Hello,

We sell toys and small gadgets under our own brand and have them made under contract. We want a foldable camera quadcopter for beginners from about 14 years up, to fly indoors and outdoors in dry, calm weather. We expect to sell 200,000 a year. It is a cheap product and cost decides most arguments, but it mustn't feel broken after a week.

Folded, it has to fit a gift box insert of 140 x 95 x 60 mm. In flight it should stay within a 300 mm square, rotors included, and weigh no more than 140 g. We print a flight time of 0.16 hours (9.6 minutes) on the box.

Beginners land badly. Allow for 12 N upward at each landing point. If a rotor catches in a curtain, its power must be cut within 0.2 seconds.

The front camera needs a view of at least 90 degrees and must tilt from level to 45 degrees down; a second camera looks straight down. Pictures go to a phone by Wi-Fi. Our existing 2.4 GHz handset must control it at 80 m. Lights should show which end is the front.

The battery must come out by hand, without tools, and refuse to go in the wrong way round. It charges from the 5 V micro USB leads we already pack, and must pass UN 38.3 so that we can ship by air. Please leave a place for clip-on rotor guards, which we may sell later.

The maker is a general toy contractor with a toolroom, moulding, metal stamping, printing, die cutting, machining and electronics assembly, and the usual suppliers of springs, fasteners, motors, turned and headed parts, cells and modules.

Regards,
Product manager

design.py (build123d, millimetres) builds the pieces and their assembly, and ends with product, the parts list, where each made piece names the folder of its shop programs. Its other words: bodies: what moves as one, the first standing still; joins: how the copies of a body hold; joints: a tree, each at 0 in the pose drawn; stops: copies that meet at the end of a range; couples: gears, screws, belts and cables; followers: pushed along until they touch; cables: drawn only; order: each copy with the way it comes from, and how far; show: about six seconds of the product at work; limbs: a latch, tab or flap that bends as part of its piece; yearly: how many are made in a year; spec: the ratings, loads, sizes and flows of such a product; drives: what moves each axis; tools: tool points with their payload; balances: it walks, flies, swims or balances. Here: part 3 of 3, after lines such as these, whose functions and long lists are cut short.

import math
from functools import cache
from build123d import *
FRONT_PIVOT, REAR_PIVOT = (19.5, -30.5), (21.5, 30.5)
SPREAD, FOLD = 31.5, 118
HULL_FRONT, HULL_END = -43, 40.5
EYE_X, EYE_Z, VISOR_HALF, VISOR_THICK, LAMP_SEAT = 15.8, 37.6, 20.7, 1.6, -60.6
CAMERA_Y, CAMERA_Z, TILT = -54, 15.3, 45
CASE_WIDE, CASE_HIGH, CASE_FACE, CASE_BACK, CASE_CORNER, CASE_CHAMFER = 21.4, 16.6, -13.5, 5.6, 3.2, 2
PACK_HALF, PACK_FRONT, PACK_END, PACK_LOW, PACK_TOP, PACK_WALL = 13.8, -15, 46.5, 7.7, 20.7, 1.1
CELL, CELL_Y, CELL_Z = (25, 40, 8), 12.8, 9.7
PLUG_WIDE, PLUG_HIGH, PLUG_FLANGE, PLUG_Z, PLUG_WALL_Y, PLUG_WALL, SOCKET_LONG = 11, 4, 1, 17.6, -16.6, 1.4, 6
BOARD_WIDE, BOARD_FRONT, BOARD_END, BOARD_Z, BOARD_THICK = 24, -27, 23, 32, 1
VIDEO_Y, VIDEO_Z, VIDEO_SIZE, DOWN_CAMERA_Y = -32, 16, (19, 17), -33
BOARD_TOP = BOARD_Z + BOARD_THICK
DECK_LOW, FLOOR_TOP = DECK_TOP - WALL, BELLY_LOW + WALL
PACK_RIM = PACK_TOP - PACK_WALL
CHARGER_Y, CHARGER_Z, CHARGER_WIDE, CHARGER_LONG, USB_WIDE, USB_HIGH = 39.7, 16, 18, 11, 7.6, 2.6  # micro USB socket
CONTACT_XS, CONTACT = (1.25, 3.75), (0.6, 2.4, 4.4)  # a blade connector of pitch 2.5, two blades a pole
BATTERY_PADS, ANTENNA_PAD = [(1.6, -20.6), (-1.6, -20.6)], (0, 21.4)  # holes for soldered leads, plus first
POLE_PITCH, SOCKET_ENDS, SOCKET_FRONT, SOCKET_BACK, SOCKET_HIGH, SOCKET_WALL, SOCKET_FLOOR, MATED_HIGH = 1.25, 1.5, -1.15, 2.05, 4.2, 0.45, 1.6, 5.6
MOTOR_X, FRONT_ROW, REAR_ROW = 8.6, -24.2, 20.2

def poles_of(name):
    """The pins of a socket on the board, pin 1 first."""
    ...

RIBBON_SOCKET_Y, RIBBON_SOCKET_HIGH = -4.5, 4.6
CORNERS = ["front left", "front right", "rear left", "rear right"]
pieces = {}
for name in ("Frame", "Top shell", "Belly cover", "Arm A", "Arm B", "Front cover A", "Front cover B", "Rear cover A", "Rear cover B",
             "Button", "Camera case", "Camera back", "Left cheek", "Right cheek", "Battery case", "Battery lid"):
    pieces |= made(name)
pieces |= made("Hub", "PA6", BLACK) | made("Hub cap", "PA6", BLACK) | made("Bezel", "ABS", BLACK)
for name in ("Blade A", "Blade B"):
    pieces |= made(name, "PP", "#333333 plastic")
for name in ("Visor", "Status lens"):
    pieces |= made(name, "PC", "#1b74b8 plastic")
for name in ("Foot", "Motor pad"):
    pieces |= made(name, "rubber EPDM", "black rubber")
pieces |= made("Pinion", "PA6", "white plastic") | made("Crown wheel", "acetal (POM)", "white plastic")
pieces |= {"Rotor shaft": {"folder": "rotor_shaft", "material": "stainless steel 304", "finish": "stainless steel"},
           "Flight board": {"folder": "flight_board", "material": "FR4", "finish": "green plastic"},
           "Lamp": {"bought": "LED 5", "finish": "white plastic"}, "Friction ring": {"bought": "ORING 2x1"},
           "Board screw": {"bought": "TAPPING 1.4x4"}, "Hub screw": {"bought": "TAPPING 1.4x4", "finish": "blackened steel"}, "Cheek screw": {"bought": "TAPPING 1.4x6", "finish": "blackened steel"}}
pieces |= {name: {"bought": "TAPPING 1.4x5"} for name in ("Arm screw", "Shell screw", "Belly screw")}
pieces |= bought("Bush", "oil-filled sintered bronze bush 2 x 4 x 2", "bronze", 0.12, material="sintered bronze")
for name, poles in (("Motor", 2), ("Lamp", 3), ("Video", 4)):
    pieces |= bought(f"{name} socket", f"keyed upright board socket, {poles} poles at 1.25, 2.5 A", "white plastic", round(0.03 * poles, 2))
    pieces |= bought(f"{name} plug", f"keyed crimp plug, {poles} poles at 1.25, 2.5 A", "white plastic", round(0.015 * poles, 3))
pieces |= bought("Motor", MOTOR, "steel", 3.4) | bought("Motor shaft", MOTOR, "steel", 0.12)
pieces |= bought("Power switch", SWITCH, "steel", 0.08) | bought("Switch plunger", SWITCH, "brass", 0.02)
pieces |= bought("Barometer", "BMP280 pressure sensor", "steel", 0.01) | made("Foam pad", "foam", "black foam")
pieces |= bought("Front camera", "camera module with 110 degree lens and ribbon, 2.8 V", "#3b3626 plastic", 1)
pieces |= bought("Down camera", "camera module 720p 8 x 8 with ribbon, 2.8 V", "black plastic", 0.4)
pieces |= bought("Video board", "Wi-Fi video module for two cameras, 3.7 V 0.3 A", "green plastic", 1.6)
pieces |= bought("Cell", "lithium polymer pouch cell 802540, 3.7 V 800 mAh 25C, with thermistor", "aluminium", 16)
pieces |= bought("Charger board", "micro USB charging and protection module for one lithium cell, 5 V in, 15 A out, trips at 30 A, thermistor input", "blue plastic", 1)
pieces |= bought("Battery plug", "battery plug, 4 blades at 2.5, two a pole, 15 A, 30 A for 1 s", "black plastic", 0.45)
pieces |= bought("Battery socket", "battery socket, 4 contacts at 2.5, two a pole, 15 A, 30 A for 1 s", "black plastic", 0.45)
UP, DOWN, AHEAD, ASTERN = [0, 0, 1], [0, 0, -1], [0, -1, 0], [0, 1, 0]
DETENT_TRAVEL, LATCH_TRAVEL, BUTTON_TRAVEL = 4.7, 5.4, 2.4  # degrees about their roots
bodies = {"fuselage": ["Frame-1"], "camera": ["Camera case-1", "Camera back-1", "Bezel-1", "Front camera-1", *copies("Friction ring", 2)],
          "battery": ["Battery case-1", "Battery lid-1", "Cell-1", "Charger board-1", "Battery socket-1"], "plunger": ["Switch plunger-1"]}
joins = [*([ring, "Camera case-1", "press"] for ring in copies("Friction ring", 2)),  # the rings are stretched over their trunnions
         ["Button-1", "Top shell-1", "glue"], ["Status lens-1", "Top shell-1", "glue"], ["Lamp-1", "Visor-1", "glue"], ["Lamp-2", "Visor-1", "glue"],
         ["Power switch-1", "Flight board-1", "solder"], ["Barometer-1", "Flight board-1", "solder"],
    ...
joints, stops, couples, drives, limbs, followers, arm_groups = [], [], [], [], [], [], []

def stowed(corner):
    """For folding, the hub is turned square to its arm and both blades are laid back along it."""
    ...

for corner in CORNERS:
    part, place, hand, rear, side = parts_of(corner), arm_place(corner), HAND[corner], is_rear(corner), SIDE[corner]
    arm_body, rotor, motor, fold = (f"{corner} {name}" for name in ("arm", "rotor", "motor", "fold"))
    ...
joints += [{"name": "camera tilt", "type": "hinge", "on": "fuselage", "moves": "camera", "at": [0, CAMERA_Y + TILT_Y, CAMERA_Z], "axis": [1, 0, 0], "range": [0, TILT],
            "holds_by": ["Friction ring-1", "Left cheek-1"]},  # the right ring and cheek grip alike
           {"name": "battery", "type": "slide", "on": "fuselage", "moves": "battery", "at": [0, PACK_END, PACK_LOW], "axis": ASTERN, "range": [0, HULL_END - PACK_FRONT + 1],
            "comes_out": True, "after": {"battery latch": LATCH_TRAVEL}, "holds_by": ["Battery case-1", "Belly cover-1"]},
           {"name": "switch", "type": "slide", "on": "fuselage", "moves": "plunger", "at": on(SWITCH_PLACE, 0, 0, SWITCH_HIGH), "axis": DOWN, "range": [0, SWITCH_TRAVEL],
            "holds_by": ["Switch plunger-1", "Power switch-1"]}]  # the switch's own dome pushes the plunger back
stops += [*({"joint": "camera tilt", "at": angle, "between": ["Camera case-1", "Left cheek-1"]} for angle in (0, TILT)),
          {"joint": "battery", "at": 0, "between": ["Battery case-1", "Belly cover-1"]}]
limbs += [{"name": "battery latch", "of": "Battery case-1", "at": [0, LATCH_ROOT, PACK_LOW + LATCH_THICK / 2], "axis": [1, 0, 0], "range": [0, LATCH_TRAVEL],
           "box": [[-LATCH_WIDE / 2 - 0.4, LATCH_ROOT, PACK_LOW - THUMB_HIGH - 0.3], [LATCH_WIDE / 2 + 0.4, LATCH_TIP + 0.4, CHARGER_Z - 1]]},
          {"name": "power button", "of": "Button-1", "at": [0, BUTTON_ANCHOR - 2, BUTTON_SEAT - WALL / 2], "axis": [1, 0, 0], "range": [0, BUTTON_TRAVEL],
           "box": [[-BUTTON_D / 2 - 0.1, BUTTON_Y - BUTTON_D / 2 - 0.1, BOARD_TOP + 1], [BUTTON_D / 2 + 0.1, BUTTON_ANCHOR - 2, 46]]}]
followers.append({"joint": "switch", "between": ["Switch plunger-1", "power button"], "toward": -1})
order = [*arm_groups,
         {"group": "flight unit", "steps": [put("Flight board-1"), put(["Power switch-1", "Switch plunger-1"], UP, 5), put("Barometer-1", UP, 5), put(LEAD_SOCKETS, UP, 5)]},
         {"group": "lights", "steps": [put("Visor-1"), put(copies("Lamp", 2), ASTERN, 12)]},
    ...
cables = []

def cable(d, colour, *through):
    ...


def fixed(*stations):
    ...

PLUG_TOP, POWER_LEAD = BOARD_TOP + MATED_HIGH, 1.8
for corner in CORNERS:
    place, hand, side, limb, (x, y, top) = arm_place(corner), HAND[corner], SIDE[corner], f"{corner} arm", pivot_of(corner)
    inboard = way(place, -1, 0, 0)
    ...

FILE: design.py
for colour, side, land in zip(("red", "black"), (1, -1), BATTERY_PADS):
    x = side * sum(CONTACT_XS) / 2
    cable(POWER_LEAD, colour, *fixed(((x, PLUG_WALL_Y - 2.6, PLUG_Z), AHEAD), ((side * 2, PLUG_WALL_Y - 8, PLUG_Z + 5.4), UP), ((*land, BOARD_Z), UP)))
    cable(POWER_LEAD, colour, ("battery", (side * 4, CELL_Y + CELL[1] / 2, CELL_Z + 2.1), ASTERN), ("battery", (side * 4, CHARGER_Y - 2, CHARGER_Z), UP))
    cable(POWER_LEAD, colour, ("battery", (side * 8.2, CHARGER_Y - 2, CHARGER_Z + 1.2), (0, -1, 0.7)), *(("battery", (side * 8.8, y, PACK_RIM - 0.95), AHEAD) for y in (32, -6)),
          ("battery", (side * PLUG_WIDE / 2, PACK_FRONT + 4, PACK_RIM - 1.2), (-side, -0.4, 0)))
    cable(0.4, "yellow", ("battery", (side * 0.6, CELL_Y + CELL[1] / 2, CELL_Z + 3), ASTERN), ("battery", (side * 0.6, CHARGER_Y - 4, CHARGER_Z), UP))  # the thermistor
    for lead, leg_x, pole in zip(("red", "black"), (-1.25, 1.25), (poles_of("lamps")[1 - side], poles_of("lamps")[1])):  # the lamps share the middle pole
        lane = side * (3.5 + leg_x * 0.3)
        cable(0.6, lead, *fixed(((side * (EYE_X + leg_x), LAMP_SEAT + 5, EYE_Z), ASTERN), ((lane, FRONT_PIVOT[1] - 4, 38.8), ASTERN), ((lane, FRONT_ROW, 40.6), ASTERN),
                                ((pole[0] + 3, pole[1] - 4 + side * 0.4, 41.4), (-1, 1, 0)), ((*pole, PLUG_TOP), DOWN)))
for k, (colour, pole) in enumerate(zip(("red", "black", "yellow", "white"), poles_of("video"))):  # a loop in the head lets the belly be laid aside
    cable(0.6, colour, *fixed(((-4.9 - POLE_PITCH * k, VIDEO_Y + 6.5, VIDEO_Z + 3.6), UP), ((-4.6 - 0.8 * k, -33, DECK_LOW), (0, -0.6, 1)), ((-4.6 - 0.8 * k, -46, 32.5), AHEAD),
                              ((pole[0] - 2, -53, 35.5), (0.6, 0, 1)), ((pole[0], -44, 37.5), ASTERN), ((pole[0], -31, 37), ASTERN), ((pole[0], FRONT_ROW - 2.2, PLUG_TOP + 1.2), (0, 1, 0.5)), ((*pole, PLUG_TOP), DOWN)))
cable(0.2, "#b8772a", ("camera", (0, CAMERA_Y + CASE_FACE + 7, CAMERA_Z), ASTERN), ("camera", (0, CAMERA_Y - 1, CAMERA_Z - 3), ASTERN), ("camera", (0, CAMERA_Y + CASE_BACK + 0.6, CAMERA_Z), ASTERN),
      *fixed(((0, HULL_FRONT, VIDEO_Z + 2.5), (0, 1, 0.5)), ((0, -39, DECK_LOW), UP), ((0, -36, 34.5), ASTERN), ((0, -33.5, DECK_LOW), DOWN),
             ((0, VIDEO_Y + RIBBON_SOCKET_Y, VIDEO_Z + RIBBON_SOCKET_HIGH), DOWN)))  # the cameras' ribbons; the front one has a loop for the tilt and for opening the belly
cable(0.2, "#b8772a", *fixed(((0, DOWN_CAMERA_Y, FLOOR_TOP + 4), UP), ((0, VIDEO_Y + VIDEO_SIZE[1] / 2 - 3, VIDEO_Z - 0.7), ASTERN)))
cable(0.6, "grey", *fixed(((*ANTENNA_PAD, BOARD_TOP), UP), ((-4.5, 16, 38), AHEAD), ((-4.5, -5, 38), AHEAD)))  # the antennas, 31 long
cable(0.6, "grey", *fixed(((6, VIDEO_Y, VIDEO_Z + 1.8), UP), ((11, VIDEO_Y + 7, 26.5), ASTERN), ((11, VIDEO_Y + 26, 26.5), ASTERN)))

all_stowed = {name: value for corner in CORNERS for name, value in stowed(corner).items()}
FLIGHT_TURNS = 5 * 360
show = [{"move": {"power button": BUTTON_TRAVEL}, "seconds": 0.2}, {"move": {"power button": 0}, "light": True, "seconds": 0.2},
        {"move": {"camera tilt": 30}, "seconds": 0.5}, {"move": {f"{corner} rotor": FLIGHT_TURNS for corner in CORNERS}, "seconds": 2.4, "steady": True},
        {"move": {"camera tilt": 0} | {name: value + FLIGHT_TURNS * name.endswith("rotor") for name, value in all_stowed.items()}, "seconds": 0.9},
        {"move": {f"{corner} fold": FOLD for corner in CORNERS[2:]}, "seconds": 1}, {"move": {f"{corner} fold": FOLD for corner in CORNERS[:2]}, "seconds": 1}]

product = {"name": "Folding camera quadcopter", "yearly": 200000, "pieces": pieces, "bodies": bodies, "joins": joins, "joints": joints, "stops": stops,
           "couples": couples, "limbs": limbs, "followers": followers, "drives": drives, "cables": cables, "order": order, "show": show, "balances": True,
           "tools": [{"on": "Front camera-1", "at": [0, CAMERA_Y + CASE_FACE, CAMERA_Z], "payload_kg": 0}],
           "spec": {"grams": 105, "volts": 3.7, "watts": 15, "run_hours": 0.16,
                    "loads": [{"on": foot, "newtons": 12, "way": UP} for foot in ("Foot-1", "Foot-3")]}}
